# Tilting rotary table with chuck, for small mills

**Who needs it, and why**
- Model engineers, training workshops and small repair shops with a bench mill.
- They drill and mill holes, flats and arcs at set angles round a part, often on a slope. One unit should replace an angle plate, a dividing head and a separate chuck.

**What it must do**
- Turn the work endlessly by a hand crank, read to 0.1° or finer, with at most 0.2° of lost motion.
- Move quickly through large angles without cranking all the way.
- Tilt to any angle from level to upright, with the angle shown on the unit, and clamp there, without tools if possible.
- Leave room to crank at every tilt, anywhere on the mill's table.
- Grip bar from 3 to 35 mm and discs up to 80 mm, self-centring.
- The chuck key must not stay in the chuck when let go.

**Loads**
- Cutting force of 500 N in any direction, at the outer end of the chuck's jaws, up to 30 mm from the axis of rotation.
- The work must not drive the crank. Rotation can be locked against the full load.

**What it fits**
- Bolts down along one T-slot of the mill, with M8 screws or T-bolts. Its foot fits a table 150 mm wide.
- With the chuck off, work is clamped with standard M6 × 8 T-nuts (DIN 508).
- Chuck mounting: plain back, size 100, with a 72 mm register and three screws on 84 mm. Users' own chucks should fit too.

**Size and mass**
- At most 165 mm from the mill's table to the top of the jaws, when level.
- At most 10 kg, key and all jaws included.

**Environment**
- Oil, coolant and chips. Coolant that runs down the middle of the chuck must stay out of the drive and bearings.

**Volume and cost**
- 1,000 a year, at a works cost of €180 or less.

# The design

## What a 500 N cut does to a table that tilts

A 500 N cut, 30 mm off the axis, turns the table with 15 N m. It also tries to swing the whole head about its tilt axis. In the layout below, the jaws' ends stand 126.5 mm above that axis, and the cut can be 80 mm in front of it. The lever is 150 mm and the moment 75 N m. A third load comes from the user: 200 N on each end of a 145 mm key bar puts about 30 N m into the chuck.

## A hinge at the heel keeps the jaws low

The obvious layout hangs the head on trunnions under the table's centre. The housing reaches 50.5 mm from the table's axis, so to stand upright over an 8 mm base plate its pins must be about 60 mm up. With pins halfway up a 38 mm housing, the jaws end at about 176 mm. That misses the 165 mm limit.

I put the pivot at the housing's rear lower corner instead, 38 mm above the mill. The running face is 29 mm higher, the table 15 mm thick, the backplate 10 mm, and the jaws reach 72.5 mm above the chuck's back: 164.5 mm in all. The pivot could sit 19 mm lower, but then the level handwheel's rim would be 1.5 mm above the mill's table, with no room to crank.

The price is that the upright head hangs out behind its pivot. By estimate, the unit's 8.6 kg then centre 33 mm behind it. A 35 mm steel bar, 150 mm long, adds 1.1 kg at 183 mm and moves the centre to 50 mm. A foot that ended 37 mm back would tip, so it reaches 80 mm back, under the chuck. Work of about 4 kg at the same place would still tip the unit until it is bolted down.

The housing is 101 mm wide and the ears 14.5 mm thick, so the foot is 130 mm across. Underside and heel both lie 9 mm from the pivot, so two M8 stop screws at the same height, in bosses on the foot, set level and upright. The fixing slots are 100 mm apart in line. The head covers one at each end of its swing, so each screw goes in at the other end; the housing stops 29 mm above the mill, which clears the screws' heads.

## Four friction faces hold the tilt

An M8 bolt passes through an arc slot in each ear, 27 mm from the pivot. At 16 N m it pulls about 10 kN (torque / 0.2 d). Each ear is gripped on two faces, so the pair holds 4 × 10 kN × 0.12 × 0.027 m = 130 N m against 75. One bolt alone would hold 65 and slip.

Each bolt also carries a 20 mm lever. A hand pushing 100 N at 25 mm gives 2.5 N m, which holds about 20 N m. That is enough for setting and light work only, so the bolt head is a hexagon for a spanner. Each lever must become a resettable one of 120 mm: 100 N then gives 12 N m, which holds 97. A longer bar in the same hole won't do: the 3.9 mm neck of its M5 thread would see about 2,000 MPa and break. A stronger seat on the bolt has to be worked out, and a swing that clears the handwheel and the mill's table at every tilt.

## Seventy-two teeth, and a worm that swings away

With 72 teeth, one turn of the crank is 5°, and 60 lines on the dial read 5 minutes each. A 36-tooth wheel would need 120 lines for the same reading, under 1 mm apart on a 37 mm dial; 60 lines are 1.9 mm apart. The single-start worm has a lead angle of 4.2°. Its tangent, 0.073, is below the friction of oiled steel, about 0.1, so the work cannot drive the crank.

At 15 N m the teeth carry 15,000 / 28.9 = 520 N. A throated bronze wheel would spread this well, but needs a hob matched to the worm. The cost aim decides for a wheel hobbed straight, like an ordinary gear. It touches the worm at points, under an estimated 1,600 MPa, which would dent bronze. Both parts are therefore nitrided 42CrMo4, and their wear is still to be tested.

Shims could set the mesh, but half a circle would still take 36 turns. The worm runs instead in a 20 mm sleeve whose bore is 1.25 mm off centre. A third of a turn draws the worm back 1.9 mm, out of teeth that engage 1.6 mm, and the table spins by hand. The same sleeve takes up wear. The user has to find the mesh again by feel.

## Carrying and locking the table

The table rests on the housing's top face and runs on a 76 mm drum and a 34 mm journal, about 25 mm apart. A side cut at the jaws loads the journal with 500 × 101 / 25 = 2 kN, or 8 MPa. A retainer ring below stops lift, and three jack screws set its play.

To lock, an M5 screw pushes a bronze plug radially against the drum, which does not tip the table. At 1.6 N m it pushes 1.6 kN, and the drum rubs at the plug and opposite it. Holding 15 N m needs a friction coefficient of 0.12, which is doubtful on an oiled drum. The screw is therefore tightened to 2.5 N m, which at a coefficient of 0.1 holds 2 × 2.5 kN × 0.1 × 0.038 m = 19 N m.

The table's 12 mm bore ends in a spout that passes through the retainer, so coolant leaves below the bearings.

## A chuck fixed from the front

A plain-back chuck is normally screwed on from behind, but here the table is behind it. If plate and chuck were joined first, the chuck would cover the screws that hold the plate to the T-slots. So three M6 screws pass through the chuck from the front into the plate. They also pass through M8 rear threads, so this chuck still fits a standard plate. Their heads stand 5 mm proud of its face.

Inside, 8-tooth pinions turn a 33-tooth scroll of 6 mm pitch. At its mean radius the spiral rises only 2°, so the grip holds itself. One set of jaws takes bar, and a reverse set takes discs. A spring on the key pushes it out of its socket.

## Two patterns, and the rest from bar

At 1,000 a year, patterns pay for the base and housing. The base cut from solid would start as a 12 kg block. Both are sand cast in grey iron, with 1.5° of draft and about 2.5 mm of stock on milled faces; the gear room is cored.

Table and chuck body are turned and milled from ductile iron bar, which saves two more patterns. Scroll, worm and wheel are cut, nitrided and ground. Jaws are milled from O1 tool steel and hardened, and their gripping faces are ground as a set. Bolts, handles, sleeve, dial and handwheel are turned, with reliefs behind the outside threads. Scale, pointer and badge are laser cut. Standard screws, washers, T-nuts, oilers and the wheel's spring pin are bought.

## Order of assembly

Shaft, washers, sleeve and nut go together first, then dial and handwheel. The wheel is screwed and pinned under the table. The sleeve enters the housing, the table is lowered in with the worm swung clear, and the retainer goes on. The head is set between the ears, then pins, clamps, stops and pointer follow. The chuck is built separately and goes on last, over the backplate.

## Check against the brief

**Rotation.** Endless, read to 5 minutes (0.083°): met. Lost motion: 0.03 mm in the teeth, 0.01 of end play and about 0.04 from radial play, at 28.9 mm, make 0.16°; to be tested. Quick movement: met, with the mesh to reset.

**Tilt.** 0 to 90°, with a scale in 2° steps: met. Clamping against 75 N m: met with a spanner; missed by hand with the 20 mm levers.

**Room to crank.** To be tested at level and small tilts: when level, the handwheel's axis is 49 mm above the mill's table and its rim 20.5 mm. The long handle at its lowest leaves 49 - 23.5 - 3.5 = 22 mm, and a finger is about 20 mm thick. If a hand doesn't fit there, the handles must move in towards the handwheel's axis: the height limit leaves only 0.5 mm more, and overhanging the table's edge won't do, as the brief wants room anywhere on it.

**Grip.** Bar from 1.4 to 43 mm at the ends of travel, and discs up to 103 mm, as the reverse jaws' outer steps reach 38 + 13.5 = 51.5 mm from the axis: met. At that end the third jaw has only one tooth left in the scroll, but an 80 mm disc needs only 2 mm of the 13.5. Key thrown out: to be tested.

**Loads.** Work driving the crank: met by the lead angle, 0.073 against 0.1 in the teeth; the thrust washers rub at about the worm's radius and add about as much again. Table lock at 15 N m: to be tested with 2.5 N m on the screw; the worm stands behind it. The chuck's grip on the work under 500 N isn't shown: it has to be worked out from the key's 30 N m, then tested, thin bar included.

**Fits.** M8 fixing, 130 mm foot and DIN 508 nuts: met. The supplied chuck fits standard plates: met. Users' own chucks: missed unless drilled through for the M6 screws. The buyer must say whether drilling will do: plate screws outside the chuck would need a table of about 125 mm, and so a foot about 155 mm wide, too wide for a 150 mm mill table.

**Height and mass.** 164.5 mm of 165: met only if the tolerances of the stacked parts add up to 0.5 mm or less, which their drawings must ensure. About 9.1 kg is an estimate, to be weighed; longer levers will add to it.

**Coolant.** To be tested: the spout leads it out, but there are no seals, only close faces. The far clamp hole also ends only about 1 mm from the worm's oily pocket, so it is drilled to a depth stop.

**Cost.** Not costed, so the €180 is still open: castings, machining, bought parts and assembly must be priced before release. The straight-hobbed wheel, two patterns only, and bought small parts serve it.

The model below still has the 20 mm levers; it can't be released until they are changed.

design.py (build123d, millimetres) builds the pieces and their assembly, and ends with product, the parts list, where each made piece names the folder of its shop programs. Its other words: bodies: what moves as one, the first standing still; joins: how the copies of a body hold; joints: a tree, each at 0 in the pose drawn; after: joints that move first; holds_by: the pair that keeps a setting, or hand, or load; loose: taken away before the rest moves; stops: copies that meet at the end of a range; couples: gears, screws, belts and cables; order: each copy with the way it comes from, and how far; show: about six seconds of the product at work; stands: false if it is held, hung or bolted down; mounted: what a wall, door or bench holds; comes_out: pulls right out; beside: lies by the product; carries: the load of its use; yearly: how many are made in a year; spec: the ratings, loads, sizes and flows of such a product. Part 1 of 2:

FILE: design.py
"""Tilting rotary table, 100 mm, with a three-jaw scroll chuck, its key and reverse jaws."""
from math import acos, asin, atan, cos, degrees, hypot, pi, radians, sin, sqrt, tan

from build123d import *


TILT, TABLE_TURN, CHUCK_TURN = 28, -72.5, -30
PLAY, SNUG, END_PLAY = 0.04, 0.02, 0.01  # running fits, fits that centre the work, and what end nut and retainer are set to
GRIP = 0.03  # press fits
EDGE = 0.5  # broken edges
STOCK, DRAFT = 2.5, 1.5  # castings
PITCH = {3: 0.5, 4: 0.7, 5: 0.8, 6: 1, 8: 1.25}
CLEAR = {3: 3.4, 4: 4.5, 6: 6.6}

# Base: the pivot stands over the origin
PLATE_T, PLATE_ROUND, PLATE_CORNER = 8, 2, 3
PLATE_LEFT, PLATE_RIGHT, PLATE_NOSE, PLATE_SHOULDER, PLATE_HALF = -80, 96, 15, 71, 48  # reaches back under the upright chuck
PIVOT_Z, PIVOT_D, PIVOT_MOUTH = 38, 10, 12  # about as high as the height limit allows, for room to crank over the machine's table
PIVOT_SUNK, PIN_L, PIN_SCREW_Y = 3, 28, 57.5  # set screws from below hold the pins in the ears
EAR_R, EAR_LEFT, EAR_OUT, EAR_ROUND, EAR_FOOT = 37.5, -18, 65, 4, 28  # the rim has stock for the scale's seat
STOP_Z, STOP_M, STOP_BOSS, STOPS = 29, 8, 16, ((76, 22), (-17, 42))  # the housing lands on their flat points when level and upright; set from below
CLAMP_R, ARC_W, ARC_OVER = 27, 9, 3  # arc slot: radius, width, degrees beyond the travel
BOLT_X, BOLT_W, BOLT_TRAVEL, BOLT_SEAT_W, BOLT_SEAT_Z = (-17, 83), 9, 4, 17.5, 6.5  # for M8 screws or T-bolts with ISO 7089 washers
SCALE_R, SCALE_T, SCALE_W, SCALE_Y, SCALE_TOP, SCALE_TAIL = 36, 0.8, 11, -57.5, 12, 9
REBATE_AT, REBATE_W = 50, 13.5  # milled seat of the scale
SCALE_SCREW, SCALE_STEP, SCALE_TICKS, SCALE_LINE = 4.5, 2, (5, 3), (0.2, 0.3)
POINTER_R, POINTER_D, POINTER_T, POINTER_W, POINTER_BEND, POINTER_H, POINTER_TIP = 47, 9, 0.8, 3, 1, 7, 0.6
POINTER_REACH = POINTER_R - SCALE_R - SCALE_T - 0.5
CLAMP_M, CLAMP_AF, CLAMP_HEAD, CLAMP_L, WASHER_T = 8, 14, 14, 28, 1.6
CLAMP_DEPTH, CLAMP_DRILL = 13.8, 15.7  # thread and tap drill in the cheeks: the far hole ends short of the worm's pocket
LEVER, LEVER_AT, LEVER_TURNS = (6, 20), 6.5, (90, 180)  # a lever screws into either end of its cross hole, so as not to point down when tight and level
DOME = 0.2  # rise of a bolt's domed head, for each mm across its flats

# Housing: its origin is the middle of the face that the table runs on
TABLE_X, TOP = 50, 29  # from the pivot
HEEL = PIVOT_Z - STOP_Z
HOUSING_H, HOUSING_END = TOP + HEEL, -TABLE_X - HEEL
CHEEK, CHEEK_ENDS, HEEL_R, HOUSING_ROUND, HOUSING_CORNER = 50.5, (12, -6), 10, 6, 9
EAR_IN = CHEEK + PLAY / 2  # the clamps spring the ears onto the cheeks
ROOM_D, ROOM_DEPTH, ROOM_ROUND, FLOOR_D, FLOOR_DEPTH = 72, 23, 3, 63, 25  # cored gear room and its milled floor
STEP_DEPTH, RECESS_D, RECESS_DEPTH = 8, 46, 5
POCKET_D, POCKET_END = 16, -10  # room for the worm
SKEW, WORM_Z, BOSS_W, BOSS_END, SEAT_END = 25, -18, 32, 52, 13
LOCK_ANGLE, LOCK_Z, LOCK_M, LOCK_AF, LOCK_HEAD, LOCK_L = -39, -5, 5, 10, 11.5, 13
PLUG_D, PLUG_L, PLUG_EDGE = 4.1, 4, 0.2
OILER_D, OILER_L, OILER_ANGLE, OILER_OFFSET, OIL_WAY = 6, 6, 10, 8, 2.5  # ball oilers of the table and the worm shaft
OIL_R, OIL_GROOVE, OIL_DEPTH = 41, 3, 0.8  # ring groove under the table, which drips onto the worm
INDEX_L, INDEX_DEPTH = 4, 2  # notch that the table's scale is read by
TICK_D, TICK_DEPTH, TICKS = 1, 0.15, (4.5, 3)  # engraver, depth, long and short lines

# Table
TABLE_D, TABLE_T, TABLE_EDGE, TABLE_TICKS = 100, 15, 1, 72
SLOT_W, SLOT_HEAD, SLOT_FLOOR, SLOT_ROOF = 8, 14.5, 3, 10  # throat and head room of DIN 650 size 8, for DIN 508 M6 nuts
CENTRE_D, CENTRE_DEPTH = 30, 3  # recess that centres the backplate
DRUM_D, DRUM_H, DRUM_PLAY, SHOULDER_D, JOURNAL_D, TABLE_BORE = 76, 7.5, 0.03, 54, 34, 12  # the table runs on both drum and journal
RETAINER_D, RETAINER_T, RETAINER_R, RETAINER_BORE, SINK_D, RETAINER_GAP = 44, 4.5, 12.5, 15, 9, 0.3
TABLE_TAP = 9  # depth of the threads for wheel and retainer
SPOUT_D = 14.5  # leads coolant and chips out through the retainer, past the bearings
RETAINER_Z = RECESS_DEPTH - HOUSING_H - END_PLAY
JOURNAL_L, SPOUT_END = -RETAINER_Z - RETAINER_GAP, RETAINER_Z - RETAINER_T

# Worm drive: the dial's 60 divisions of 5 minutes make 5 degrees a turn, so 72 teeth
MODULE, TEETH, WORM_PD, FLANK, BACKLASH = 0.8, 72, 11, 14.5, 0.03  # the low flank angle keeps two or three teeth in mesh
HELIX = degrees(asin(MODULE / WORM_PD))
LEAD = pi * MODULE / cos(radians(HELIX))
WHEEL_PD = LEAD * TEETH / pi
CENTRES = (WHEEL_PD + WORM_PD) / 2
WHEEL_W, WHEEL_SCREW_R, WHEEL_SEAT_D, WHEEL_SEAT_H = 12, 22, 7.5, 6
DOWEL_D, DOWEL_L, DOWEL_WALL, DOWEL_TAPER, DOWEL_SLOT, DOWEL_ANGLE = 4, 20, 0.8, 0.75, 0.48, 60  # spring pin that takes the wheel's torque
WHEEL_TOP = WORM_Z + WHEEL_W / 2
# Places along the worm shaft count from the point of mesh
WORM_HALF, WORM_NECK, THRUST_D, THRUST_AT, SLEEVE_AT = 8, 8.6, 15, 14, 19
SHAFT_D, SHAFT_PITCH, SHAFT_RELIEF, TAIL_D, FLAT_DEPTH, FLAT_L = 10, 1, (62, 64), 8, 1, 8
SHIM_D, SHIM_T = 16, 1
SLEEVE_D, SLEEVE_SCREW_AT, SLEEVE_SCREW_L, SLEEVE_GROOVE_D = 20, 44, 10, 17
THROW, SLEEVE_TURN = 1.25, 30  # a third of a turn of the sleeve takes the worm out of mesh
DIAL_D, COLLAR_BAND, COLLAR_END, DIAL_END, DIAL_RIM_D, DIAL_RIM_W, DIAL_TICKS = 37, 3.5, 65.5, 77.5, 39, 3.5, 60
DIAL_AT = COLLAR_END + 0.2
KNURL_LINES, RIM_KNURL, DIAL_KNURL = 72, 0.5, 0.25
COLLAR_D, FLUTE_D, FLUTE_DEPTH = 37.6, 3, 0.2  # straight knurl of the collar
NUT_D, NUT_AT, NUT_SHOULDER, NUT_END = 24, 62.5, 66, 77
NUT_PINCH_AT, PINCH_AT = 69, 72  # the dial's pinch screw bears on a whole band of the nut, beside the nut's own screw
SHIM_SEAT = NUT_AT - SHIM_T - END_PLAY
HUB_D, RIM_D, RIM_AT, RIM_END, RIM_EDGE, HUB_SCREW_AT = 34, 57, 86, 100.5, 1.5, 82
HANDLE_R, HANDLE_ANGLE, HANDLE_M, HANDLE_THREAD, LONG_HANDLE, SHORT_HANDLE = 23.5, 53, 5, 9, (7, 25), (6, 16)

# Backplate and chuck: plain chuck 100, recess 72, three screws on 84
BACK_D, BACK_T, REGISTER_D, SPIGOT_H, REGISTER_H, MOUNT_R, MOUNT_ANGLE = 97, 10, 72, 3, 3.5, 42, -30
BACK_SCREW_R, BACK_SEAT_D, BACK_SEAT_Z, BACK_ANGLES = 26, 11, 6, (0, 90, 120, 180, 240, 270)  # for 3 or 4 slots
NUT_W, NUT_HEAD, NUT_NECK, NUT_H = 13, 6, 7.6, 10  # T-nut DIN 508 M6 x 8
CHUCK_D, CHUCK_H, CHUCK_BORE, CHUCK_EDGE = 100, 54, 22, 1
MOUNT_HOLE, MOUNT_SEAT_D, MOUNT_SEAT_DEPTH = 6.8, 13, 1  # M6 screws from the front, tapped into the backplate
MOUNT_M, MOUNT_DEPTH = 8, 12  # they pass through the standard's rear threads
BADGE_D, BADGE_R, BADGE_T, BADGE_DEPTH = 20, 32.5, 0.5, 1
GUIDE_W, THROAT_W, UNDER_W, MOUTH_W, MOUTH_R, GUIDE_FLOOR = 15, 10, 16, 20, 34, 37.5
JAW_Z, TONGUE = 41, (4.5, 9.5)  # root of the jaws' teeth; the guide tongue above it
CAVITY_D, CAVITY_TOP, CHUCK_HUB_D, HUB_END = 71, 40.8, 36, 11
COVER_T, COVER_SCREW_R, SKIRT_D, NOTCH_W, NOTCH_Z, COVER_PLAY = 4, 14.5, 45, 10, 18.5, 0.4
PINION_Z, PINION_ANGLE, PINION_D, PINION_END, SQUARE = 23.5, 60, 24, 48.5, 8
SOCKET_MOUTH = 12.5
SOCKET_DEPTH, SOCKET_PILOT, PILOT_D, PILOT_AT, NECK_D, COLLAR_AT = 10, 8.2, 8, 12.5, 12, 37.5
GROOVE_D, GROOVE_W, KEEPER_M, KEEPER_L, DOG_D, DOG_L = 18, 4.2, 6, 14, 4, 3  # the backplate shuts the keepers in
BEVEL_M, PINION_TEETH, SCROLL_TEETH, BEVEL_FLANK, BEVEL_SHIFT, BEVEL_TIP, BEVEL_BACKLASH = 2, 8, 33, 31, 0.1, 0.85, 0.15
BEVEL_CONE = BEVEL_M * hypot(PINION_TEETH, SCROLL_TEETH) / 2
SCROLL_D, SCROLL_BACK, BEVEL_IN, BEVEL_ROOT, SCROLL_VEE = 70, 32.4, 24.5, 1.05, 32
PINION_FLANK_END, SCROLL_ROOT_R = -0.55, 0.5  # round roots: where the pinion's begins, in modules, and the scroll's radius
BEVEL_ENDS = (BEVEL_IN - 1, BEVEL_CONE + 1.5)  # where the cutter enters and leaves, from the apex
SCROLL_TOP = CAVITY_TOP - PLAY
SPIRAL_PITCH, SPIRAL_R, SPIRAL_ENDS, SPIRAL_W, SPIRAL_H = 6, 22, (-120, 690), 2.9, 3.2
SPIRAL_BASE = SPIRAL_PITCH / (2 * pi)
JAW_L, JAW_W, JAW_WEB, JAW_LOW, JAW_LAND, JAW_R = 41, GUIDE_W - PLAY, 9.7, 16.5, 2.4, 8
JAW_RISERS, JAW_STEP, REVERSE_RISERS, REVERSE_STEP = (27, 11.5), 7.5, (14.5, 30), 5
JAW_TEETH, TOOTH_H, TOOTH_RADII = 6, 3, (35, 18)
SERRATION_W, SERRATION_DEPTH, SERRATION_PITCH = 1.2, 0.6, 5
JAW_BEVEL = (JAW_W - JAW_LAND) / 2 * tan(radians(30))

# Key and reverse jaws, lying beside
KEY_D, KEY_BODY, KEY_NECK_D, KEY_SQUARE_L, KEY_L, KEY_SEAT_L = 17, 46, 12, 13, 73, 3
BAR_D, BAR_L, BAR_AT, BAR_EDGE = 8, 145, 10, 1
SPRING_D, SPRING_WIRE, SPRING_L, SPRING_GRIP = 16, 1.2, 28, 0.5  # the seat is so much wider than the free coil
KEY_PLACE, KEY_HEADING = (23.5, -102.5), -70  # clear of the near clamp's bolt and lever, even unscrewed
REVERSE_PLACES = ((79, -147, 103), (109, -136.5, 100), (139, -122, 97))

UP, DOWN = (Align.CENTER, Align.CENTER, Align.MIN), (Align.CENTER, Align.CENTER, Align.MAX)
CUT, FLIP = Mode.SUBTRACT, Rot(180, 0, 0)


def polar(r, angle):
    return r * cos(radians(angle)), r * sin(radians(angle))


def radial(r, angle, z):
    """A place at radius r whose z axis points outward."""
    return Plane((*polar(r, angle), z), x_dir=(0, 0, -1), z_dir=(*polar(1, angle), 0)).location


def turned(profile):
    """Adds a body of revolution from its (radius, z) outline."""
    with BuildSketch(Plane.XZ) as section:
        Polygon(*profile, align=None)
    revolve(section.sketch, Axis.Z)


def rod(d, z0, z1, edge0=EDGE, edge1=EDGE):
    """The outline of one chamfered diameter, from z0 to z1."""
    points = [(d / 2 - edge0, z0), (d / 2, z0 + edge0), (d / 2, z1 - edge1), (d / 2 - edge1, z1)]
    return list(dict.fromkeys(points))


def stud(m, length):
    """The outline of a thread with its relief, from the tip at -length up to a shoulder at 0."""
    p = PITCH[m]
    return [(0, -length), *rod(m, -length, -2 * p, 0.7 * p, 0), *rod(m - 1.4 * p, -2 * p, 0, 0, 0)]


def bored(d, depth):
    Cylinder(d / 2, depth, align=DOWN, mode=CUT)


def tapped(m, depth):
    bored(m, depth)
    bored(m - PITCH[m], depth + 3 * PITCH[m])


def ticks(d, z, count, long_every, start=0):
    """Engraves graduations on a rim, upward from its edge at z."""
    for n, length in ((count, TICKS[1]), (count // long_every, TICKS[0])):
        with Locations((0, 0, z)), PolarLocations((d + TICK_D) / 2 - TICK_DEPTH, n, start):
            Cylinder(TICK_D / 2, length, align=UP, mode=CUT)


WORM_AXIS = Plane((*polar(CENTRES, SKEW + 90), WORM_Z), x_dir=(*polar(1, SKEW + 90), 0), z_dir=(*polar(1, SKEW), 0)).location
SCALE_SEATS = (Pos(-SCALE_SCREW, SCALE_Y, PIVOT_Z + SCALE_R),
               Pos(0, SCALE_Y, PIVOT_Z) * Rot(0, 90 - DRAFT, 0) * Pos(SCALE_SCREW, 0, SCALE_R))
PIN_SCREW_SEATS = [Pos(0, side * PIN_SCREW_Y, 0) * FLIP for side in (-1, 1)]
CLAMP_SEATS = [Pos(CLAMP_R - TABLE_X, side * CHEEK, -TOP) * Rot(-90 * side, 0, 0) for side in (-1, 1)]
POINTER_SEAT = Pos(POINTER_R - TABLE_X, -CHEEK, -TOP) * Rot(90, 0, 0)
SLEEVE_X, SLEEVE_Y = polar(THROW, SLEEVE_TURN - 90)  # from the worm's axis, outward and upward
SLEEVE_SCREW_SEAT = Rot(0, 0, SKEW) * Pos(SLEEVE_SCREW_AT, CENTRES + SLEEVE_X, 0)
OILER_SEATS = (radial(TABLE_D / 2, OILER_ANGLE, LOCK_Z), SLEEVE_SCREW_SEAT * Pos(0, OILER_OFFSET, 0))
OIL_WAYS = ((OILER_SEATS[0], CHEEK - DRUM_D / 2), (Pos(*polar(OIL_R, OILER_ANGLE)), -LOCK_Z), (Pos(*polar(OIL_R, SKEW + 90)), -WORM_Z - 2), (OILER_SEATS[1], -WORM_Z - 2))


def make_base_casting():
    """As cast: parted at its underside, with stock on the faces that are milled."""
    slope, foot = tan(radians(DRAFT)), -STOCK
    half = [(PLATE_LEFT, PLATE_NOSE), (EAR_LEFT, EAR_OUT - 1), (0, EAR_OUT - 1), (0, PLATE_HALF), (PLATE_SHOULDER, PLATE_HALF), (PLATE_RIGHT, PLATE_NOSE)]
    with BuildPart() as ear:
        with BuildSketch(Plane.XZ.offset(EAR_IN - 2 * STOCK)):
            with BuildLine():
                x, z = polar(EAR_R, DRAFT)
                top = PIVOT_Z + EAR_R
                Polyline((0, top), (EAR_LEFT + top * slope, top), (EAR_LEFT + foot * slope, foot), (x + (PIVOT_Z + z - foot) * slope, foot), (x, PIVOT_Z + z))
                CenterArc((0, PIVOT_Z), EAR_R, DRAFT, 90 - DRAFT)
            make_face()
        extrude(amount=EAR_OUT, dir=(0, -1, 0))
        with BuildSketch(Plane.YZ):
            inner, outer, lean = STOCK - 0.5 - EAR_IN, 0.5 - STOCK - EAR_OUT, (top - foot) * slope
            Polygon((outer - lean, foot), (inner + lean, foot), (inner, top + 1), (outer, top + 1), align=None)
        extrude(amount=2 * EAR_R, both=True, mode=Mode.INTERSECT)
        rim = [e for e in ear.faces().sort_by(Axis.Y)[0].edges() if e.center().Z > 0]
        fillet(rim + [ear.edges().filter_by(Axis.Y).group_by(Axis.Z)[-1].sort_by(Axis.X)[0]], EAR_ROUND)
    with BuildPart() as casting:
        with BuildSketch(Plane.XY.offset(foot)) as plan:
            Polygon(*[(x, -y) for x, y in half], *half[::-1], align=None)
            fillet(plan.vertices(), PLATE_CORNER)
        extrude(amount=PLATE_T - foot, taper=DRAFT)
        fillet(casting.edges().group_by(Axis.Z)[-1], PLATE_ROUND)
        rise = EAR_FOOT + 2 * STOCK
        with Locations(*[(x, y, foot) for x, y in STOPS]):
            Cone(STOP_BOSS / 2 + rise * slope, STOP_BOSS / 2, rise, align=UP)
        add([ear.part, ear.part.mirror(Plane.XZ)])
    return casting.part


def make_base():
    with BuildPart() as base:
        add(make_base_casting())
        Box(300, 2 * EAR_OUT, 100, align=UP, mode=Mode.INTERSECT)
        with Locations((0, 0, EAR_FOOT)):
            Box(300, 2 * EAR_IN, 100, align=UP, mode=CUT)
        with BuildSketch(Plane.XZ.offset(REBATE_AT)):
            with BuildLine():
                arc = CenterArc((0, PIVOT_Z), SCALE_R + 2, DRAFT, 90 - DRAFT)
                Line(arc @ 0, arc @ 0 - (arc % 0) * (2 * EAR_R))
                Line(arc @ 1, arc @ 1 + (arc % 1) * EAR_R)
            trace(line_width=4)
        extrude(amount=REBATE_W, dir=(0, -1, 0), mode=CUT)
        with BuildSketch(Plane.XZ):
            with Locations((0, PIVOT_Z)):
                SlotArc(Edge.make_circle(CLAMP_R, start_angle=-ARC_OVER, end_angle=90 + ARC_OVER), ARC_W)
        extrude(amount=EAR_OUT, both=True, mode=CUT)
        with Locations(*[Pos(0, side * EAR_OUT, PIVOT_Z) * Rot(-90 * side, 0, 0) for side in (-1, 1)]):
            CounterSinkHole(PIVOT_D / 2, PIVOT_MOUTH / 2, EAR_OUT, 90)
        for width, floor in ((BOLT_W, 0), (BOLT_SEAT_W, BOLT_SEAT_Z)):
            with BuildSketch(Plane.XY.offset(floor)):
                with Locations(*[(x, 0) for x in BOLT_X]):
                    SlotCenterToCenter(BOLT_TRAVEL, width, rotation=90)
            extrude(amount=PLATE_T, mode=CUT)
        with Locations(*SCALE_SEATS):
            tapped(3, 7)
        with Locations(*PIN_SCREW_SEATS):
            bored(5, PIVOT_Z)
            bored(6, PIVOT_Z / 2)  # clear way up to the thread
        with Locations(*[(x, y, EAR_FOOT) for x, y in STOPS]):
            bored(STOP_M, EAR_FOOT)
    return base.part


def bolt_profile(m, length, flats, head):
    """From the tip to the foot of the dome."""
    corner = flats / 2 + 1.5
    return [*stud(m, length), (flats / 2, 0), (corner, 0.8), (corner, head - DOME * flats)]


def hex_bolt(m, length, flats, head):
    """A bolt with a domed head, turned from hexagon bar."""
    with BuildPart() as bolt:
        with BuildSketch(Plane.XZ):
            with BuildLine():
                outline = Polyline((0, head), *bolt_profile(m, length, flats, head))
                TangentArc((0, head), outline @ 1, tangent=(1, 0))
            make_face()
        revolve(axis=Axis.Z)
        with BuildSketch():
            RegularPolygon(flats / 2, 6, major_radius=False)
        extrude(amount=length + head, both=True, mode=Mode.INTERSECT)
    return bolt.part


def make_clamp_bolt():
    with BuildPart() as bolt:
        add(hex_bolt(CLAMP_M, CLAMP_L, CLAMP_AF, CLAMP_HEAD))
        with Locations(radial(CLAMP_AF / 2, 90, LEVER_AT)):
            bored(HANDLE_M, CLAMP_AF)
    return bolt.part


def plain_rod(d, length, edge=EDGE):
    with BuildPart() as bar:
        turned([(0, 0), *rod(d, 0, length, edge, edge), (0, length)])
    return bar.part


def make_pivot_pin():
    return plain_rod(PIVOT_D - PLAY, PIN_L)


def make_clamp_lever():
    return make_handle(*LEVER)


def make_scale():
    with BuildPart() as scale:
        with BuildSketch(Plane.XZ.offset(-SCALE_Y)):
            with BuildLine():
                arc = CenterArc((0, PIVOT_Z), SCALE_R + SCALE_T / 2, DRAFT, 90 - DRAFT)
                Line(arc @ 0, arc @ 0 - (arc % 0) * SCALE_TAIL)
                Line(arc @ 1, arc @ 1 + (arc % 1) * SCALE_TOP)
            trace(line_width=SCALE_T)
        extrude(amount=SCALE_W / 2, both=True)
        with Locations(*SCALE_SEATS):
            Hole(CLEAR[3] / 2, 2 * SCALE_T)
        for step, length in ((SCALE_STEP, SCALE_TICKS[1]), (10, SCALE_TICKS[0])):
            with Locations(*[Pos(0, SCALE_Y + (SCALE_W - length) / 2, PIVOT_Z) * Rot(0, a, 0) * Pos(0, 0, SCALE_R + SCALE_T) for a in range(0, 91, step)]):
                Box(SCALE_LINE[0], length, 2 * SCALE_LINE[1], mode=CUT)
    return scale.part


def make_pointer():
    rise, w = POINTER_BEND + POINTER_T, POINTER_W / 2
    with BuildPart() as pointer:
        with BuildSketch():
            Circle(POINTER_D / 2)
            x, y = polar(POINTER_D / 2, 115)
            Polygon((x, y), (rise - POINTER_REACH, w), (rise - POINTER_REACH, -w), (x, -y), align=None)
            Circle(CLEAR[3] / 2, mode=CUT)
        extrude(amount=POINTER_T)
        revolve(pointer.faces().sort_by(Axis.X)[0], Axis((rise - POINTER_REACH, 0, rise), (0, 1, 0)), 90)
        with BuildSketch(Plane.YZ.offset(-POINTER_REACH)):
            Polygon((-w, rise), (w, rise), (POINTER_TIP / 2, POINTER_H), (-POINTER_TIP / 2, POINTER_H), align=None)
        extrude(amount=POINTER_T)
    return pointer.part


def make_housing_casting():
    """As cast: parted at its top, the gear room cored."""
    side, end = CHEEK + STOCK + 1, HOUSING_END - STOCK - 1
    near, far = [Vector(BOSS_END + STOCK + 1, CENTRES + k * BOSS_W / 2).rotate(Axis.Z, SKEW) for k in (-1, 1)]
    start = degrees(acos(CHEEK / side)) - 90
    stop = degrees(atan(near.Y / near.X) - acos(CHEEK / near.length))
    with BuildPart() as casting:
        with BuildSketch(Plane.XY.offset(STOCK)) as plan:
            with BuildLine():
                nose = CenterArc((0, 0), CHEEK, start, stop - start)
                Polyline(nose @ 1, near, far, (far.X - (far.Y - side) / tan(radians(SKEW)), side), (end, side), (end, -side), (0, -side), nose @ 0)
            make_face()
            fillet([v for v in plan.vertices() if Vector(v).length > CHEEK + 1], HOUSING_CORNER)
        extrude(amount=-HOUSING_H - 2 * STOCK, taper=DRAFT)
        fillet(casting.edges().group_by(Axis.Z)[0], HOUSING_ROUND)
        with BuildSketch(Plane.XY.offset(STOCK)):
            Circle(ROOM_D / 2)
        extrude(amount=-ROOM_DEPTH - STOCK, taper=2 * DRAFT, mode=CUT)
        fillet(casting.edges().filter_by_position(Axis.Z, -ROOM_DEPTH - 0.1, -ROOM_DEPTH + 0.1).filter_by(GeomType.CIRCLE), ROOM_ROUND)
    return casting.part


def make_housing():
    with BuildPart() as housing:
        add(make_housing_casting())
        with BuildSketch(Plane.XZ) as side:
            Polygon((HOUSING_END, 0), (HOUSING_END, -HOUSING_H), (100, -HOUSING_H), (100, 0), align=None)
            fillet(side.vertices().group_by(Axis.X)[0].sort_by(Axis.Y)[0], HEEL_R)
        extrude(amount=100, both=True, mode=Mode.INTERSECT)
        with Locations((CHEEK_ENDS[0] - 50, -CHEEK - 50), (CHEEK_ENDS[1] - 50, CHEEK + 50)):
            Box(100, 100, 100, mode=CUT)
        bored(DRUM_D, STEP_DEPTH)
        bored(FLOOR_D, FLOOR_DEPTH)
        bored(JOURNAL_D, HOUSING_H)
        with Locations((0, 0, RECESS_DEPTH - HOUSING_H)):
            bored(RECESS_D, RECESS_DEPTH)
        with Locations(WORM_AXIS * Pos(SLEEVE_X, SLEEVE_Y, BOSS_END)):
            Box(100, 100, 20, align=UP, mode=CUT)
            bored(SLEEVE_D, BOSS_END - SEAT_END)
            bored(POCKET_D, BOSS_END - POCKET_END)
        with Locations((0, 0, OIL_GROOVE / 2 - OIL_DEPTH)):
            Torus(OIL_R, OIL_GROOVE / 2, mode=CUT)
        with Locations(*OILER_SEATS):
            Hole(OILER_D / 2, OILER_L)
            with Locations((0, 0, -OILER_L)):
                Cone(0, OILER_D / 2, 0.3 * OILER_D, align=DOWN, mode=CUT)
        for place, depth in OIL_WAYS:
            with Locations(place):
                bored(OIL_WAY, depth)
        with Locations(Pos(-TABLE_X, -CHEEK, -TOP) * Rot(90, 0, 0)):
            bored(PIVOT_D, 2 * CHEEK)
        with Locations(*CLAMP_SEATS):
            bored(CLAMP_M, CLAMP_DEPTH)
            bored(CLAMP_M - PITCH[CLAMP_M], CLAMP_DRILL)
        with Locations(POINTER_SEAT):
            tapped(3, 6)
        with Locations(radial(CHEEK, LOCK_ANGLE, LOCK_Z)):
            bored(LOCK_M, CHEEK - DRUM_D / 2 + 1)
        with Locations(SLEEVE_SCREW_SEAT):
            bored(KEEPER_M, -WORM_Z)
        with BuildSketch():
            with Locations((CHEEK, 0)):
                SlotOverall(INDEX_L, TICK_D)
        extrude(amount=-INDEX_DEPTH, mode=CUT)
    return housing.part


def make_lock_screw():
    return hex_bolt(LOCK_M, LOCK_L, LOCK_AF, LOCK_HEAD)


def make_lock_plug():
    """The lock screw presses it onto the table's drum."""
    return plain_rod(PLUG_D, PLUG_L, PLUG_EDGE)


def table_profile(stock=0):
    """Up the outside, from the spout to the rim."""
    return [*rod(SPOUT_D, SPOUT_END, -JOURNAL_L, 0, 0), *rod(JOURNAL_D - SNUG + 2 * stock, -JOURNAL_L, WHEEL_TOP, EDGE, 0), *rod(SHOULDER_D, WHEEL_TOP, -DRUM_H, EDGE, 0),
            *rod(DRUM_D - DRUM_PLAY + 2 * stock, -DRUM_H, 0, EDGE, 0), *rod(TABLE_D, 0, TABLE_T, 0, TABLE_EDGE)]


def make_table():
    with BuildPart() as table:
        turned([(TABLE_BORE / 2, SPOUT_END), *table_profile(), (TABLE_BORE / 2, TABLE_T)])
        with Locations((0, 0, TABLE_T)):
            bored(CENTRE_D, CENTRE_DEPTH)
        for width, floor, roof in ((SLOT_W, SLOT_FLOOR, TABLE_T), (SLOT_HEAD, SLOT_FLOOR, SLOT_ROOF)):
            with Locations((0, 0, floor)), PolarLocations(0, 2, 0, 180):
                Box(TABLE_D, width, roof - floor, align=UP, mode=CUT)
        ticks(TABLE_D, 0, TABLE_TICKS, 2, 360 / TABLE_TICKS)
        for r, z in ((WHEEL_SCREW_R, WHEEL_TOP), (RETAINER_R, -JOURNAL_L)):
            with Locations(Pos(0, 0, z) * FLIP), PolarLocations(r, 3):
                tapped(4, TABLE_TAP)
        with Locations((*polar(WHEEL_SCREW_R, DOWEL_ANGLE), WHEEL_TOP + DOWEL_L / 2)):
            bored(DOWEL_D, DOWEL_L / 2)
    return table.part


def make_worm_wheel():
    """Involute teeth, slanted by the worm's lead angle."""
    # The hob cuts no throat round the worm, so the wheel is of nitrided steel, which bears the point contact
    r, flank = WHEEL_PD / 2, radians(FLANK)

    def point(radius, side):
        roll = acos(min(1, r * cos(flank) / radius))
        return polar(radius, side * degrees((LEAD / 2 - BACKLASH) / WHEEL_PD + tan(flank) - flank - tan(roll) + roll))

    with BuildPart() as wheel:
        radii = (r - 1.25 * MODULE, r, r + MODULE)
        with BuildSketch(mode=Mode.PRIVATE) as section:
            with BuildLine():
                for k in range(TEETH):
                    rise, fall, following = [[Vector(point(q, side)).rotate(Axis.Z, 360 * n / TEETH) for q in radii] for side, n in ((-1, k), (1, k), (-1, k + 1))]
                    ThreePointArc(*rise)
                    Line(rise[2], fall[2])
                    ThreePointArc(*fall)
                    Line(fall[0], following[0])
            make_face()
        twist = degrees(WHEEL_W / 2 * tan(radians(HELIX)) / r)
        loft([Pos(0, 0, k * WHEEL_W / 2) * Rot(0, 0, k * twist) * section.sketch for k in (-1, 1)], ruled=True)
        Hole(JOURNAL_D / 2)
        with Locations(Pos(0, 0, -WHEEL_W / 2) * FLIP), PolarLocations(WHEEL_SCREW_R, 3):
            CounterBoreHole(CLEAR[4] / 2, WHEEL_SEAT_D / 2, WHEEL_SEAT_H)
        with Locations(polar(WHEEL_SCREW_R, DOWEL_ANGLE)):
            Hole(DOWEL_D / 2)
    return wheel.part


def make_retainer():
    """Holds the table down; three screws pull it and three jack screws push it, which sets the end play."""
    with BuildPart() as retainer:
        add(plain_rod(RETAINER_D, RETAINER_T))
        Hole(RETAINER_BORE / 2)
        with Locations((0, 0, RETAINER_T)), PolarLocations(RETAINER_R, 3):
            CounterSinkHole(CLEAR[4] / 2, SINK_D / 2, counter_sink_angle=90)
        with PolarLocations(RETAINER_R, 3, 60):
            Hole(2)
    return retainer.part


WORM_D, WORM_ROOT = WORM_PD + 2 * MODULE, WORM_PD - 2.5 * MODULE
WORM_EDGE = (WORM_D - WORM_NECK) / 2
WORM_GAP = LEAD / 2 - 2.5 * MODULE * tan(radians(FLANK))  # width at the root
SHAFT_PROFILE = [(0, -WORM_HALF), *rod(WORM_D, -WORM_HALF, WORM_HALF, WORM_EDGE, WORM_EDGE), (WORM_NECK / 2, THRUST_AT),
                 *rod(THRUST_D, THRUST_AT, SLEEVE_AT - SHIM_T, EDGE, 0), *rod(SHAFT_D - SNUG, SLEEVE_AT - SHIM_T, SHAFT_RELIEF[0], 0, 0),
                 *rod(SHAFT_D - 1.4 * SHAFT_PITCH, *SHAFT_RELIEF, 0, 0), *rod(SHAFT_D, SHAFT_RELIEF[1], NUT_END - 1, 0, 0),
                 *rod(TAIL_D - PLAY, NUT_END, RIM_END, 0), (0, RIM_END)]


def make_worm_shaft():
    with BuildPart() as groove:
        with BuildSketch(Plane.XZ) as section:
            root, out = WORM_ROOT / 2, WORM_D / 2 + 0.2
            wide = WORM_GAP / 2 + (out - root) * tan(radians(FLANK))
            Polygon((root, -WORM_GAP / 2), (out, -wide), (out, wide), (root, WORM_GAP / 2), align=None)
        sweep(section.sketch, Edge.make_helix(LEAD, LEAD, WORM_PD / 2), is_frenet=True)
    with BuildPart() as shaft:
        turned(SHAFT_PROFILE)
        for k in range(-4, 4):
            add(Pos(0, 0, k * LEAD) * groove.part, mode=CUT)
        with Locations(radial(TAIL_D / 2, -90, HUB_SCREW_AT)):
            Box(FLAT_L, TAIL_D, FLAT_DEPTH, align=DOWN, mode=CUT)
    return shaft.part


SLEEVE_GROOVE = (SLEEVE_SCREW_AT - GROOVE_W / 2, SLEEVE_SCREW_AT + GROOVE_W / 2)
SLEEVE_PROFILE = [*rod(SLEEVE_D - PLAY, SLEEVE_AT, SLEEVE_GROOVE[0], EDGE, 0), *rod(SLEEVE_GROOVE_D, *SLEEVE_GROOVE, 0, 0),
                  *rod(SLEEVE_D - PLAY, SLEEVE_GROOVE[1], BOSS_END, 0, 0)]
COLLAR_PROFILE = [*rod(COLLAR_D, BOSS_END, COLLAR_END - COLLAR_BAND - EDGE, EDGE, 0), *rod(DIAL_D, COLLAR_END - COLLAR_BAND, COLLAR_END, 0, 0)]
DIAL_INDEX = polar((DIAL_D + TICK_D) / 2 - TICK_DEPTH, 90 - SLEEVE_TURN)


def make_sleeve():
    """Eccentric bearing of the worm; its knurled collar sets the mesh or throws it out, and carries the dial's index line on top."""
    with BuildPart() as body:
        turned([(0, SLEEVE_AT), *SLEEVE_PROFILE, (0, BOSS_END)])
    with BuildPart() as sleeve:
        turned([(0, BOSS_END), *COLLAR_PROFILE, (0, COLLAR_END)])
        with Locations((0, 0, COLLAR_END)), PolarLocations((COLLAR_D + FLUTE_D) / 2 - FLUTE_DEPTH, KNURL_LINES):
            bored(FLUTE_D, COLLAR_END - BOSS_END)
        add(Pos(0, -THROW) * body.part)
        with Locations((0, 0, COLLAR_END)):
            bored(SHAFT_D, COLLAR_END)
            bored(SHIM_D + 1, COLLAR_END - SHIM_SEAT)
            with Locations(DIAL_INDEX):
                bored(TICK_D, TICKS[1])
        with Locations(radial(SLEEVE_D / 2, 0, SLEEVE_SCREW_AT)):
            bored(OIL_WAY, SLEEVE_D / 2)
    return sleeve.part


NUT_PROFILE = [*rod(SHIM_D, NUT_AT, NUT_SHOULDER, EDGE, 0), *rod(NUT_D - PLAY, NUT_SHOULDER, NUT_END)]


def make_end_nut():
    """Takes up the worm's end play, and is the seat that the dial turns on."""
    with BuildPart() as nut:
        turned([(SHAFT_D / 2, NUT_AT), *NUT_PROFILE, (SHAFT_D / 2, NUT_END)])
        with Locations(radial(NUT_D / 2, 90, NUT_PINCH_AT)):
            bored(3, NUT_D / 2)
    return nut.part


DIAL_PROFILE = [*rod(DIAL_D, DIAL_AT, DIAL_END - DIAL_RIM_W, 0, 0), *rod(DIAL_RIM_D, DIAL_END - DIAL_RIM_W, DIAL_END - 0.1, 0)]


def make_dial():
    with BuildPart() as dial:
        turned([(NUT_D / 2, DIAL_AT), *DIAL_PROFILE, (NUT_D / 2, DIAL_PROFILE[-1][1])])
        ticks(DIAL_D, DIAL_AT, DIAL_TICKS, 6)
        with Locations(radial(DIAL_D / 2, -90, PINCH_AT)):
            bored(3, DIAL_D / 2)
    return dial.part


HANDWHEEL_PROFILE = [*rod(HUB_D, DIAL_END, RIM_AT, EDGE, 0), *rod(RIM_D, RIM_AT, RIM_END, RIM_EDGE, RIM_EDGE)]


def make_handwheel():
    with BuildPart() as wheel:
        turned([(TAIL_D / 2, DIAL_END), *HANDWHEEL_PROFILE, (TAIL_D / 2, RIM_END)])
        with Locations((0, 0, RIM_END)), PolarLocations(HANDLE_R, 2, HANDLE_ANGLE):
            bored(HANDLE_M, RIM_END - RIM_AT)
        with Locations(radial(HUB_D / 2, -90, HUB_SCREW_AT)):
            bored(5, HUB_D / 2)
    return wheel.part


def handle_profile(d, length):
    return [*stud(HANDLE_M, HANDLE_THREAD), *rod(d, 0, length, 0), (0, length)]


def make_handle(d, length):
    with BuildPart() as handle:
        turned(handle_profile(d, length))
    return handle.part


def make_t_nut():
    with BuildPart() as nut:
        Box(NUT_W, NUT_W, NUT_HEAD, align=DOWN)
        Box(NUT_W, NUT_NECK, NUT_H - NUT_HEAD, align=UP)
        Hole(3)
    return nut.part


BACK_FOOT = EDGE - CENTRE_DEPTH
BACK_PROFILE = [*rod(CENTRE_D - SNUG, BACK_FOOT, 0, EDGE, 0), *rod(BACK_D, 0, BACK_T), *rod(REGISTER_D - SNUG, BACK_T, BACK_T + SPIGOT_H, 0)]


def make_backplate():
    """Its lower spigot centres it in the table, and its upper one the chuck."""
    with BuildPart() as plate:
        turned([(CHUCK_BORE / 2, BACK_FOOT), *BACK_PROFILE, (CHUCK_BORE / 2, BACK_T + SPIGOT_H)])
        with Locations(*[(*polar(BACK_SCREW_R, a), BACK_T + SPIGOT_H) for a in BACK_ANGLES]):
            CounterBoreHole(CLEAR[6] / 2, BACK_SEAT_D / 2, BACK_T + SPIGOT_H - BACK_SEAT_Z)
        with PolarLocations(MOUNT_R, 3, CHUCK_TURN + MOUNT_ANGLE):
            Hole(3)
    return plate.part


PINION_ANGLES = [PINION_ANGLE + 120 * k for k in range(3)]
KEEPER_TOP = PINION_Z - GROOVE_D / 2 - 0.3


def make_chuck_body():
    hub = (CHUCK_HUB_D - SNUG) / 2
    with BuildPart() as body:
        turned([*rod(CHUCK_D, 0, CHUCK_H, CHUCK_EDGE, CHUCK_EDGE), (CHUCK_BORE / 2, CHUCK_H), (CHUCK_BORE / 2, HUB_END), (hub, HUB_END), (hub, CAVITY_TOP),
                (CAVITY_D / 2, CAVITY_TOP), (CAVITY_D / 2, REGISTER_H), (REGISTER_D / 2, REGISTER_H), (REGISTER_D / 2, 0)])
        under, over = JAW_Z + TONGUE[0] + PLAY, JAW_Z + TONGUE[1] - PLAY
        for width, inner, floor, roof in ((GUIDE_W, 0, over, CHUCK_H), (THROAT_W, 0, under, over), (UNDER_W, 0, GUIDE_FLOOR, under), (MOUTH_W, MOUTH_R, GUIDE_FLOOR, under)):
            with BuildSketch(Plane.XY.offset(floor)):
                with PolarLocations(inner + CHUCK_D / 4, 3):
                    SlotCenterToCenter(CHUCK_D / 2, width)
            extrude(amount=roof - floor, mode=CUT)
        with Locations(*[radial(CHUCK_D / 2, a, PINION_Z) for a in PINION_ANGLES]):
            bored(PINION_D, (CHUCK_D - CAVITY_D) / 2 + 4)
            bored(PILOT_D, CHUCK_D / 2)
        with Locations((0, 0, CHUCK_H)), PolarLocations(MOUNT_R, 3, MOUNT_ANGLE):
            CounterBoreHole(MOUNT_HOLE / 2, MOUNT_SEAT_D / 2, MOUNT_SEAT_DEPTH)
        with Locations((0, 0, MOUNT_DEPTH)), PolarLocations(MOUNT_R, 3, MOUNT_ANGLE):
            bored(MOUNT_M, MOUNT_DEPTH)
        with Locations((0, 0, PINION_Z)), PolarLocations(MOUNT_R, 3, PINION_ANGLE):
            bored(KEEPER_M, PINION_Z)
        with Locations(Pos(0, 0, HUB_END) * FLIP), PolarLocations(COVER_SCREW_R, 3):
            tapped(3, 8)
        with Locations((*polar(BADGE_R, PINION_ANGLE), CHUCK_H)):
            bored(BADGE_D, BADGE_DEPTH)
    return body.part


def make_badge():
    with BuildPart() as badge:
        Cylinder(BADGE_D / 2 - 0.2, BADGE_T, align=UP)
    return badge.part


def cone_angle(teeth, mate, modules=0):
    """Half angle of the cone that lies so many modules outside a bevel gear's pitch cone."""
    return atan(teeth / mate) + atan(modules * BEVEL_M / BEVEL_CONE)


def pinion_flank(modules):
    """Height over the pitch cone and half width of a gap between spherical involutes, for each mm from the apex."""
    pitch, cone, flank = cone_angle(PINION_TEETH, SCROLL_TEETH), cone_angle(PINION_TEETH, SCROLL_TEETH, modules), radians(BEVEL_FLANK)
    base = asin(sin(pitch) * cos(flank))
    here, there = [acos(cos(c) / cos(base)) / sin(base) - acos(tan(base) / tan(c)) if c > base else 0 for c in (cone, pitch)]
    turn = (pi / 2 - 2 * BEVEL_SHIFT * tan(flank) + BEVEL_BACKLASH / 2 / BEVEL_M) / PINION_TEETH + here - there
    ray = Vector(sin(cone) * cos(turn), sin(cone) * sin(turn), cos(cone)).rotate(Axis.Y, -degrees(pitch))
    return Vector(ray.X, ray.Y) / ray.Z


def pinion_root():
    """The arc that joins the two flanks of a gap, for each mm from the apex."""
    end = pinion_flank(PINION_FLANK_END)
    return Edge.make_three_point_arc(end, ((BEVEL_SHIFT - BEVEL_ROOT) * BEVEL_M / BEVEL_CONE, 0), (end.X, -end.Y))


def gap_plane(teeth, mate, reach):
    """Square to a bevel gear's pitch line, so far from the apex."""
    return Plane(Rot(0, degrees(cone_angle(teeth, mate)), 0) * Pos(0, 0, reach))


# The scroll is nearly a crown gear; its gaps have straight flanks and the pinions' flanks are steep to suit a stock cutter
VEE_DEPTH = ((pi / 4 + BEVEL_SHIFT * tan(radians(BEVEL_FLANK))) * BEVEL_M + BEVEL_BACKLASH / 4) / tan(radians(SCROLL_VEE)) / BEVEL_CONE  # for each mm from the apex


def spiral(angle, offset=0):
    """A point of the scroll's rib, offset from its middle line: an involute, so that the jaws move evenly."""
    return Vector(SPIRAL_R + offset + SPIRAL_PITCH * angle / 360, SPIRAL_BASE).rotate(Axis.Z, angle)


def scroll_profile(top):
    """Heights count from the pinions' axis."""
    slope = 1 / tan(cone_angle(SCROLL_TEETH, PINION_TEETH, BEVEL_TIP - BEVEL_SHIFT))
    back = SCROLL_BACK - PINION_Z
    return [(CHUCK_HUB_D / 2, back), (BEVEL_IN, back), (BEVEL_IN, BEVEL_IN * slope), (SCROLL_D / 2, SCROLL_D / 2 * slope), (SCROLL_D / 2, top), (CHUCK_HUB_D / 2, top)]


def make_scroll():
    floor = SCROLL_TOP - PINION_Z - SPIRAL_H
    with BuildPart() as gap:
        for reach in (BEVEL_ENDS[0], SCROLL_D / 2 + 3):
            with BuildSketch(gap_plane(SCROLL_TEETH, PINION_TEETH, reach)) as vee:
                root, top = -VEE_DEPTH * reach, BEVEL_M * reach / BEVEL_CONE
                half = (top - root) * tan(radians(SCROLL_VEE))
                Polygon((root, 0), (top, -half), (top, half), align=None)
                fillet(vee.vertices().sort_by(Axis.X)[0], SCROLL_ROOT_R)
        loft(ruled=True)
    with BuildPart() as scroll:
        turned(scroll_profile(floor))
        with PolarLocations(0, SCROLL_TEETH):
            add(gap.part, mode=CUT)
        with BuildSketch(Plane.XY.offset(floor)):
            with BuildLine():
                for side in (-SPIRAL_W / 2, SPIRAL_W / 2):
                    for a in range(*SPIRAL_ENDS, 45):
                        ThreePointArc(spiral(a, side), spiral(a + 22.5, side), spiral(a + 45, side))
                for a, way in zip(SPIRAL_ENDS, (-90, 90)):
                    ThreePointArc(spiral(a, -SPIRAL_W / 2), spiral(a) + Vector(polar(SPIRAL_W / 2, a + way)), spiral(a, SPIRAL_W / 2))
            make_face()
        extrude(amount=SPIRAL_H, dir=(0, 0, 1))
    return scroll.part


def pinion_profile(stock=0):
    """Lengths count from the chuck's axis."""
    tip, pitch = cone_angle(PINION_TEETH, SCROLL_TEETH, BEVEL_TIP + BEVEL_SHIFT), cone_angle(PINION_TEETH, SCROLL_TEETH)
    heel = BEVEL_CONE * cos(pitch)
    d, groove = PINION_D - PLAY + 2 * stock, (MOUNT_R - GROOVE_W / 2, MOUNT_R + GROOVE_W / 2)
    return [(0, PILOT_AT), *rod(PILOT_D - PLAY + 2 * stock, PILOT_AT, BEVEL_IN, EDGE, 0), (BEVEL_IN * tan(tip), BEVEL_IN), (heel * tan(tip), heel),
            *rod(NECK_D, heel, COLLAR_AT, 0, 0), *rod(d, COLLAR_AT, groove[0], 0, 0), *rod(GROOVE_D, *groove, 0, 0), *rod(d, groove[1], PINION_END, 0), (0, PINION_END)]


def make_pinion():
    """Runs on its collar and its pilot; a keeper stands in the collar's groove."""
    flank = [pinion_flank(PINION_FLANK_END + k * (BEVEL_SHIFT + BEVEL_TIP + 0.1 - PINION_FLANK_END) / 8) for k in range(9)]
    with BuildPart() as gap:
        for reach in BEVEL_ENDS:
            with BuildSketch(gap_plane(PINION_TEETH, SCROLL_TEETH, reach)):
                with BuildLine():
                    left, right = [Spline(*[(p.X * reach, side * p.Y * reach) for p in flank]) for side in (1, -1)]
                    ThreePointArc(left @ 0, (pinion_root() @ 0.5) * reach, right @ 0)
                    Polyline(left @ 1, (flank[-1].X * reach + BEVEL_M * 1.5 * reach / BEVEL_CONE, 0), right @ 1)
                make_face()
        loft(ruled=True)
    with BuildPart() as pinion:
        turned(pinion_profile())
        with PolarLocations(0, PINION_TEETH):
            add(gap.part, mode=CUT)
        with Locations((0, 0, PINION_END)):
            CounterSinkHole(SOCKET_PILOT / 2, SOCKET_MOUTH / 2, SOCKET_DEPTH + 1, 90)
            Box(SQUARE, SQUARE, SOCKET_DEPTH, align=DOWN, mode=CUT)
    return pinion.part


SKIRT_END = SCROLL_BACK - 0.1
COVER_PROFILE = [*rod(CAVITY_D - COVER_PLAY, HUB_END - COVER_T, HUB_END, EDGE, 0), *rod(SKIRT_D, HUB_END, SKIRT_END, 0)]


def make_cover():
    """Closes the chuck; its skirt holds the scroll forward."""
    inner = (CHUCK_HUB_D + COVER_PLAY) / 2
    with BuildPart() as cover:
        turned([(CHUCK_BORE / 2, HUB_END - COVER_T), *COVER_PROFILE, (inner, SKIRT_END), (inner, HUB_END), (CHUCK_BORE / 2, HUB_END)])
        with Locations((0, 0, NOTCH_Z)), PolarLocations(SKIRT_D / 2, 3, PINION_ANGLE):
            Box(SKIRT_D / 2, NOTCH_W, SKIRT_END, align=UP, mode=CUT)
        with Locations((0, 0, HUB_END)), PolarLocations(COVER_SCREW_R, 3):
            bored(CLEAR[3], COVER_T)
    return cover.part


def tooth_places(number):
    """Middles of a jaw's teeth, from its tip: each jaw's lie a third of a pitch further out."""
    first = SPIRAL_R - JAW_R + SPIRAL_PITCH * ((number - 1) / 3 - 1.5)
    return [first + k * SPIRAL_PITCH for k in range(JAW_TEETH)]


def jaw_steps(reverse):
    """Each step's riser, from the tip, and its floor and top."""
    risers, step = (REVERSE_RISERS, REVERSE_STEP) if reverse else (JAW_RISERS, JAW_STEP)
    return [(x, JAW_LOW + k * step, JAW_LOW + (k + 1) * step) for k, x in enumerate(risers)]


def make_jaw(number, reverse=False):
    steps = jaw_steps(reverse)
    top = steps[-1][2]
    with BuildPart() as jaw:
        Box(2 * JAW_L, JAW_W, JAW_LOW, align=UP)
        for x, floor, roof in steps:
            groove = SERRATION_DEPTH if reverse else -SERRATION_DEPTH
            middle = (floor + roof) / 2
            levels = (floor, floor + SERRATION_W, middle, middle + SERRATION_W, roof)
            for z0, z1, inset in zip(levels, levels[1:], (groove, 0, groove, 0)):
                with BuildSketch(Plane.XY.offset(z0)):
                    Rectangle(2 * JAW_L, JAW_W)
                    with Locations((-JAW_R, 0)):
                        Circle(JAW_R + x + inset, mode=CUT if reverse else Mode.INTERSECT)
                extrude(amount=z1 - z0)
        for x in tooth_places(number):
            with BuildSketch():
                with Locations((x + SPIRAL_W / 2 - TOOTH_RADII[1], SPIRAL_BASE)):
                    Circle(TOOTH_RADII[1])
                with Locations((x - SPIRAL_W / 2 - TOOTH_RADII[0], SPIRAL_BASE)):
                    Circle(TOOTH_RADII[0], mode=CUT)
            extrude(amount=-TOOTH_H)
        with BuildSketch():
            half = [(0, JAW_LAND / 2), (JAW_BEVEL, JAW_W / 2), (JAW_L, JAW_W / 2)]
            Polygon(*[(x, -y) for x, y in half], *half[::-1], align=None)
            with Locations((-JAW_R, 0)):
                Circle(JAW_R + JAW_L, mode=Mode.INTERSECT)
        extrude(amount=top, both=True, mode=Mode.INTERSECT)
        with Locations(*[(0, side * (JAW_WEB + JAW_W) / 2, TONGUE[0]) for side in (-1, 1)]):
            Box(2 * JAW_L, JAW_W, TONGUE[1] - TONGUE[0], align=UP, mode=CUT)
        with Locations(*[(0, 0, (JAW_LOW if reverse else top) - k * SERRATION_PITCH) for k in (1, 2)]):
            Box(2 * SERRATION_DEPTH, JAW_W, SERRATION_W, align=UP, mode=CUT)
    return jaw.part


KEY_SEAT_D = SPRING_D - 2 * SPRING_WIRE + SPRING_GRIP
KEY_PROFILE = [(0, 0), *rod(KEY_D, 0, KEY_BODY, 1, EDGE), *rod(KEY_SEAT_D, KEY_BODY, KEY_BODY + KEY_SEAT_L, 0, 0),
               *rod(KEY_NECK_D, KEY_BODY + KEY_SEAT_L + 2, KEY_L, 0, 1.5), (0, KEY_L)]


def make_key():
    with BuildPart() as key:
        turned(KEY_PROFILE)
        with Locations((0, 0, KEY_L)), PolarLocations(SQUARE - 0.1, 4):
            Box(SQUARE, KEY_D, KEY_SQUARE_L, align=DOWN, mode=CUT)
        with Locations(radial(KEY_D / 2, 0, BAR_AT)):
            bored(BAR_D, KEY_D)
    return key.part


def make_key_bar():
    return plain_rod(BAR_D + GRIP, BAR_L, BAR_EDGE)


def ring(bore, outside, height):
    with BuildPart() as part:
        Cylinder(outside / 2, height, align=UP)
        Hole(bore / 2)
    return part.part


def make_key_spring():
    """Its end coils are sprung open by the key's seat."""
    with BuildPart() as spring:
        add(ring(SPRING_D - 2 * SPRING_WIRE, SPRING_D, SPRING_L))
        with Locations(FLIP):
            bored(KEY_SEAT_D - GRIP, KEY_SEAT_L + 1)
    return spring.part


def socket_screw(profile, flats, depth):
    with BuildPart() as screw:
        turned(profile)
        with BuildSketch(Plane.XY.offset(profile[-1][1])):
            RegularPolygon(flats / 2, 6, major_radius=False)
        extrude(amount=-depth, mode=CUT)
    return screw.part


def shank(m, length, top=0):
    return [(0, -length), *rod(m, -length, top, 0.1 * m, 0)]

def make_cap_screw(m, length):
    head, flats = {3: (5.5, 2.5), 4: (7, 3), 6: (10, 5)}[m]
    return socket_screw([*shank(m, length), *rod(head, 0, m, 0, 0.09 * m), (0, m)], flats, 0.55 * m)


def make_countersunk_screw():
    return socket_screw([*shank(4, 12, -2.48), (4.48, 0), (0, 0)], 2.5, 1.8)


def make_set_screw(m, length):
    return socket_screw([*shank(m, length), (0, 0)], m / 2, 0.6 * m)


def make_dog_screw(length):
    return socket_screw([(0, -length), *rod(DOG_D, -length, DOG_L - length, 0, 0), *rod(KEEPER_M, DOG_L - length, 0), (0, 0)], 3, 3.5)


def make_spring_pin():
    with BuildPart() as pin:
        Cylinder(DOWEL_D / 2, DOWEL_L, align=DOWN)
        chamfer(pin.edges().filter_by(GeomType.CIRCLE), DOWEL_TAPER, DOWEL_WALL / 2)
        bored(DOWEL_D - 2 * DOWEL_WALL, DOWEL_L)
        with Locations((0, -DOWEL_D / 2)):
            Box(DOWEL_SLOT, DOWEL_D, DOWEL_L, align=DOWN, mode=CUT)
    return pin.part


def make_oiler():
    """A sprung ball shuts its mouth."""
    with BuildPart() as oiler:
        turned([(1.5, 0), (1.5, -OILER_L), *rod(OILER_D + GRIP, -OILER_L, 0, EDGE, 0)])
        with Locations((0, 0, -1.8)):
            Sphere(1.75)
    return oiler.part


def make_pinch_screw():
    return socket_screw([(0, 1.5), (0.7, 1.5), (0.7, 0.7), *rod(3, 0.7, 6, 0.3, 0.3), (0, 6)], 1.5, 1.8)


def make_pan_screw():
    with BuildPart() as screw:
        turned([*shank(3, 5), *rod(5.6, 0, 2.4, 0, 0), (0, 2.4)])
        fillet(screw.edges().group_by(Axis.Z)[-1], 1.3)
        with Locations((0, 0, 2.4)), PolarLocations(0, 2, 0, 180):
            Box(3, 0.7, 1.4, align=DOWN, mode=CUT)
    return screw.part


HOUSING = Pos(0, 0, PIVOT_Z) * Rot(0, -TILT, 0) * Pos(TABLE_X, 0, TOP)
WORM = HOUSING * WORM_AXIS
TABLE = HOUSING * Rot(0, 0, TABLE_TURN)
CHUCK = TABLE * Pos(0, 0, TABLE_T + BACK_T) * Rot(0, 0, CHUCK_TURN)
CLAMPS = [HOUSING * seat * Pos(0, 0, EAR_OUT - CHEEK) * Rot(0, 0, turn) for seat, turn in zip(CLAMP_SEATS, LEVER_TURNS)]
LOCK = HOUSING * radial(DRUM_D / 2, LOCK_ANGLE, LOCK_Z)
PINIONS = [CHUCK * radial(0, a, PINION_Z) for a in PINION_ANGLES]
JAWS = [CHUCK * Rot(0, 0, 120 * k) * Pos(JAW_R, 0, JAW_Z) for k in range(3)]
PINCHES = [WORM * radial(SHAFT_D / 2, 90, NUT_PINCH_AT), WORM * radial((NUT_D - PLAY) / 2, -90, PINCH_AT)]
HANDLES = [WORM * Pos(*polar(HANDLE_R, HANDLE_ANGLE + a), RIM_END) for a in (0, 180)]
KEY = Pos(*KEY_PLACE, KEY_D / 2) * Rot(0, 0, KEY_HEADING + 90) * Rot(90, 0, degrees(asin((KEY_D - BAR_D) / (BAR_L - 2))))
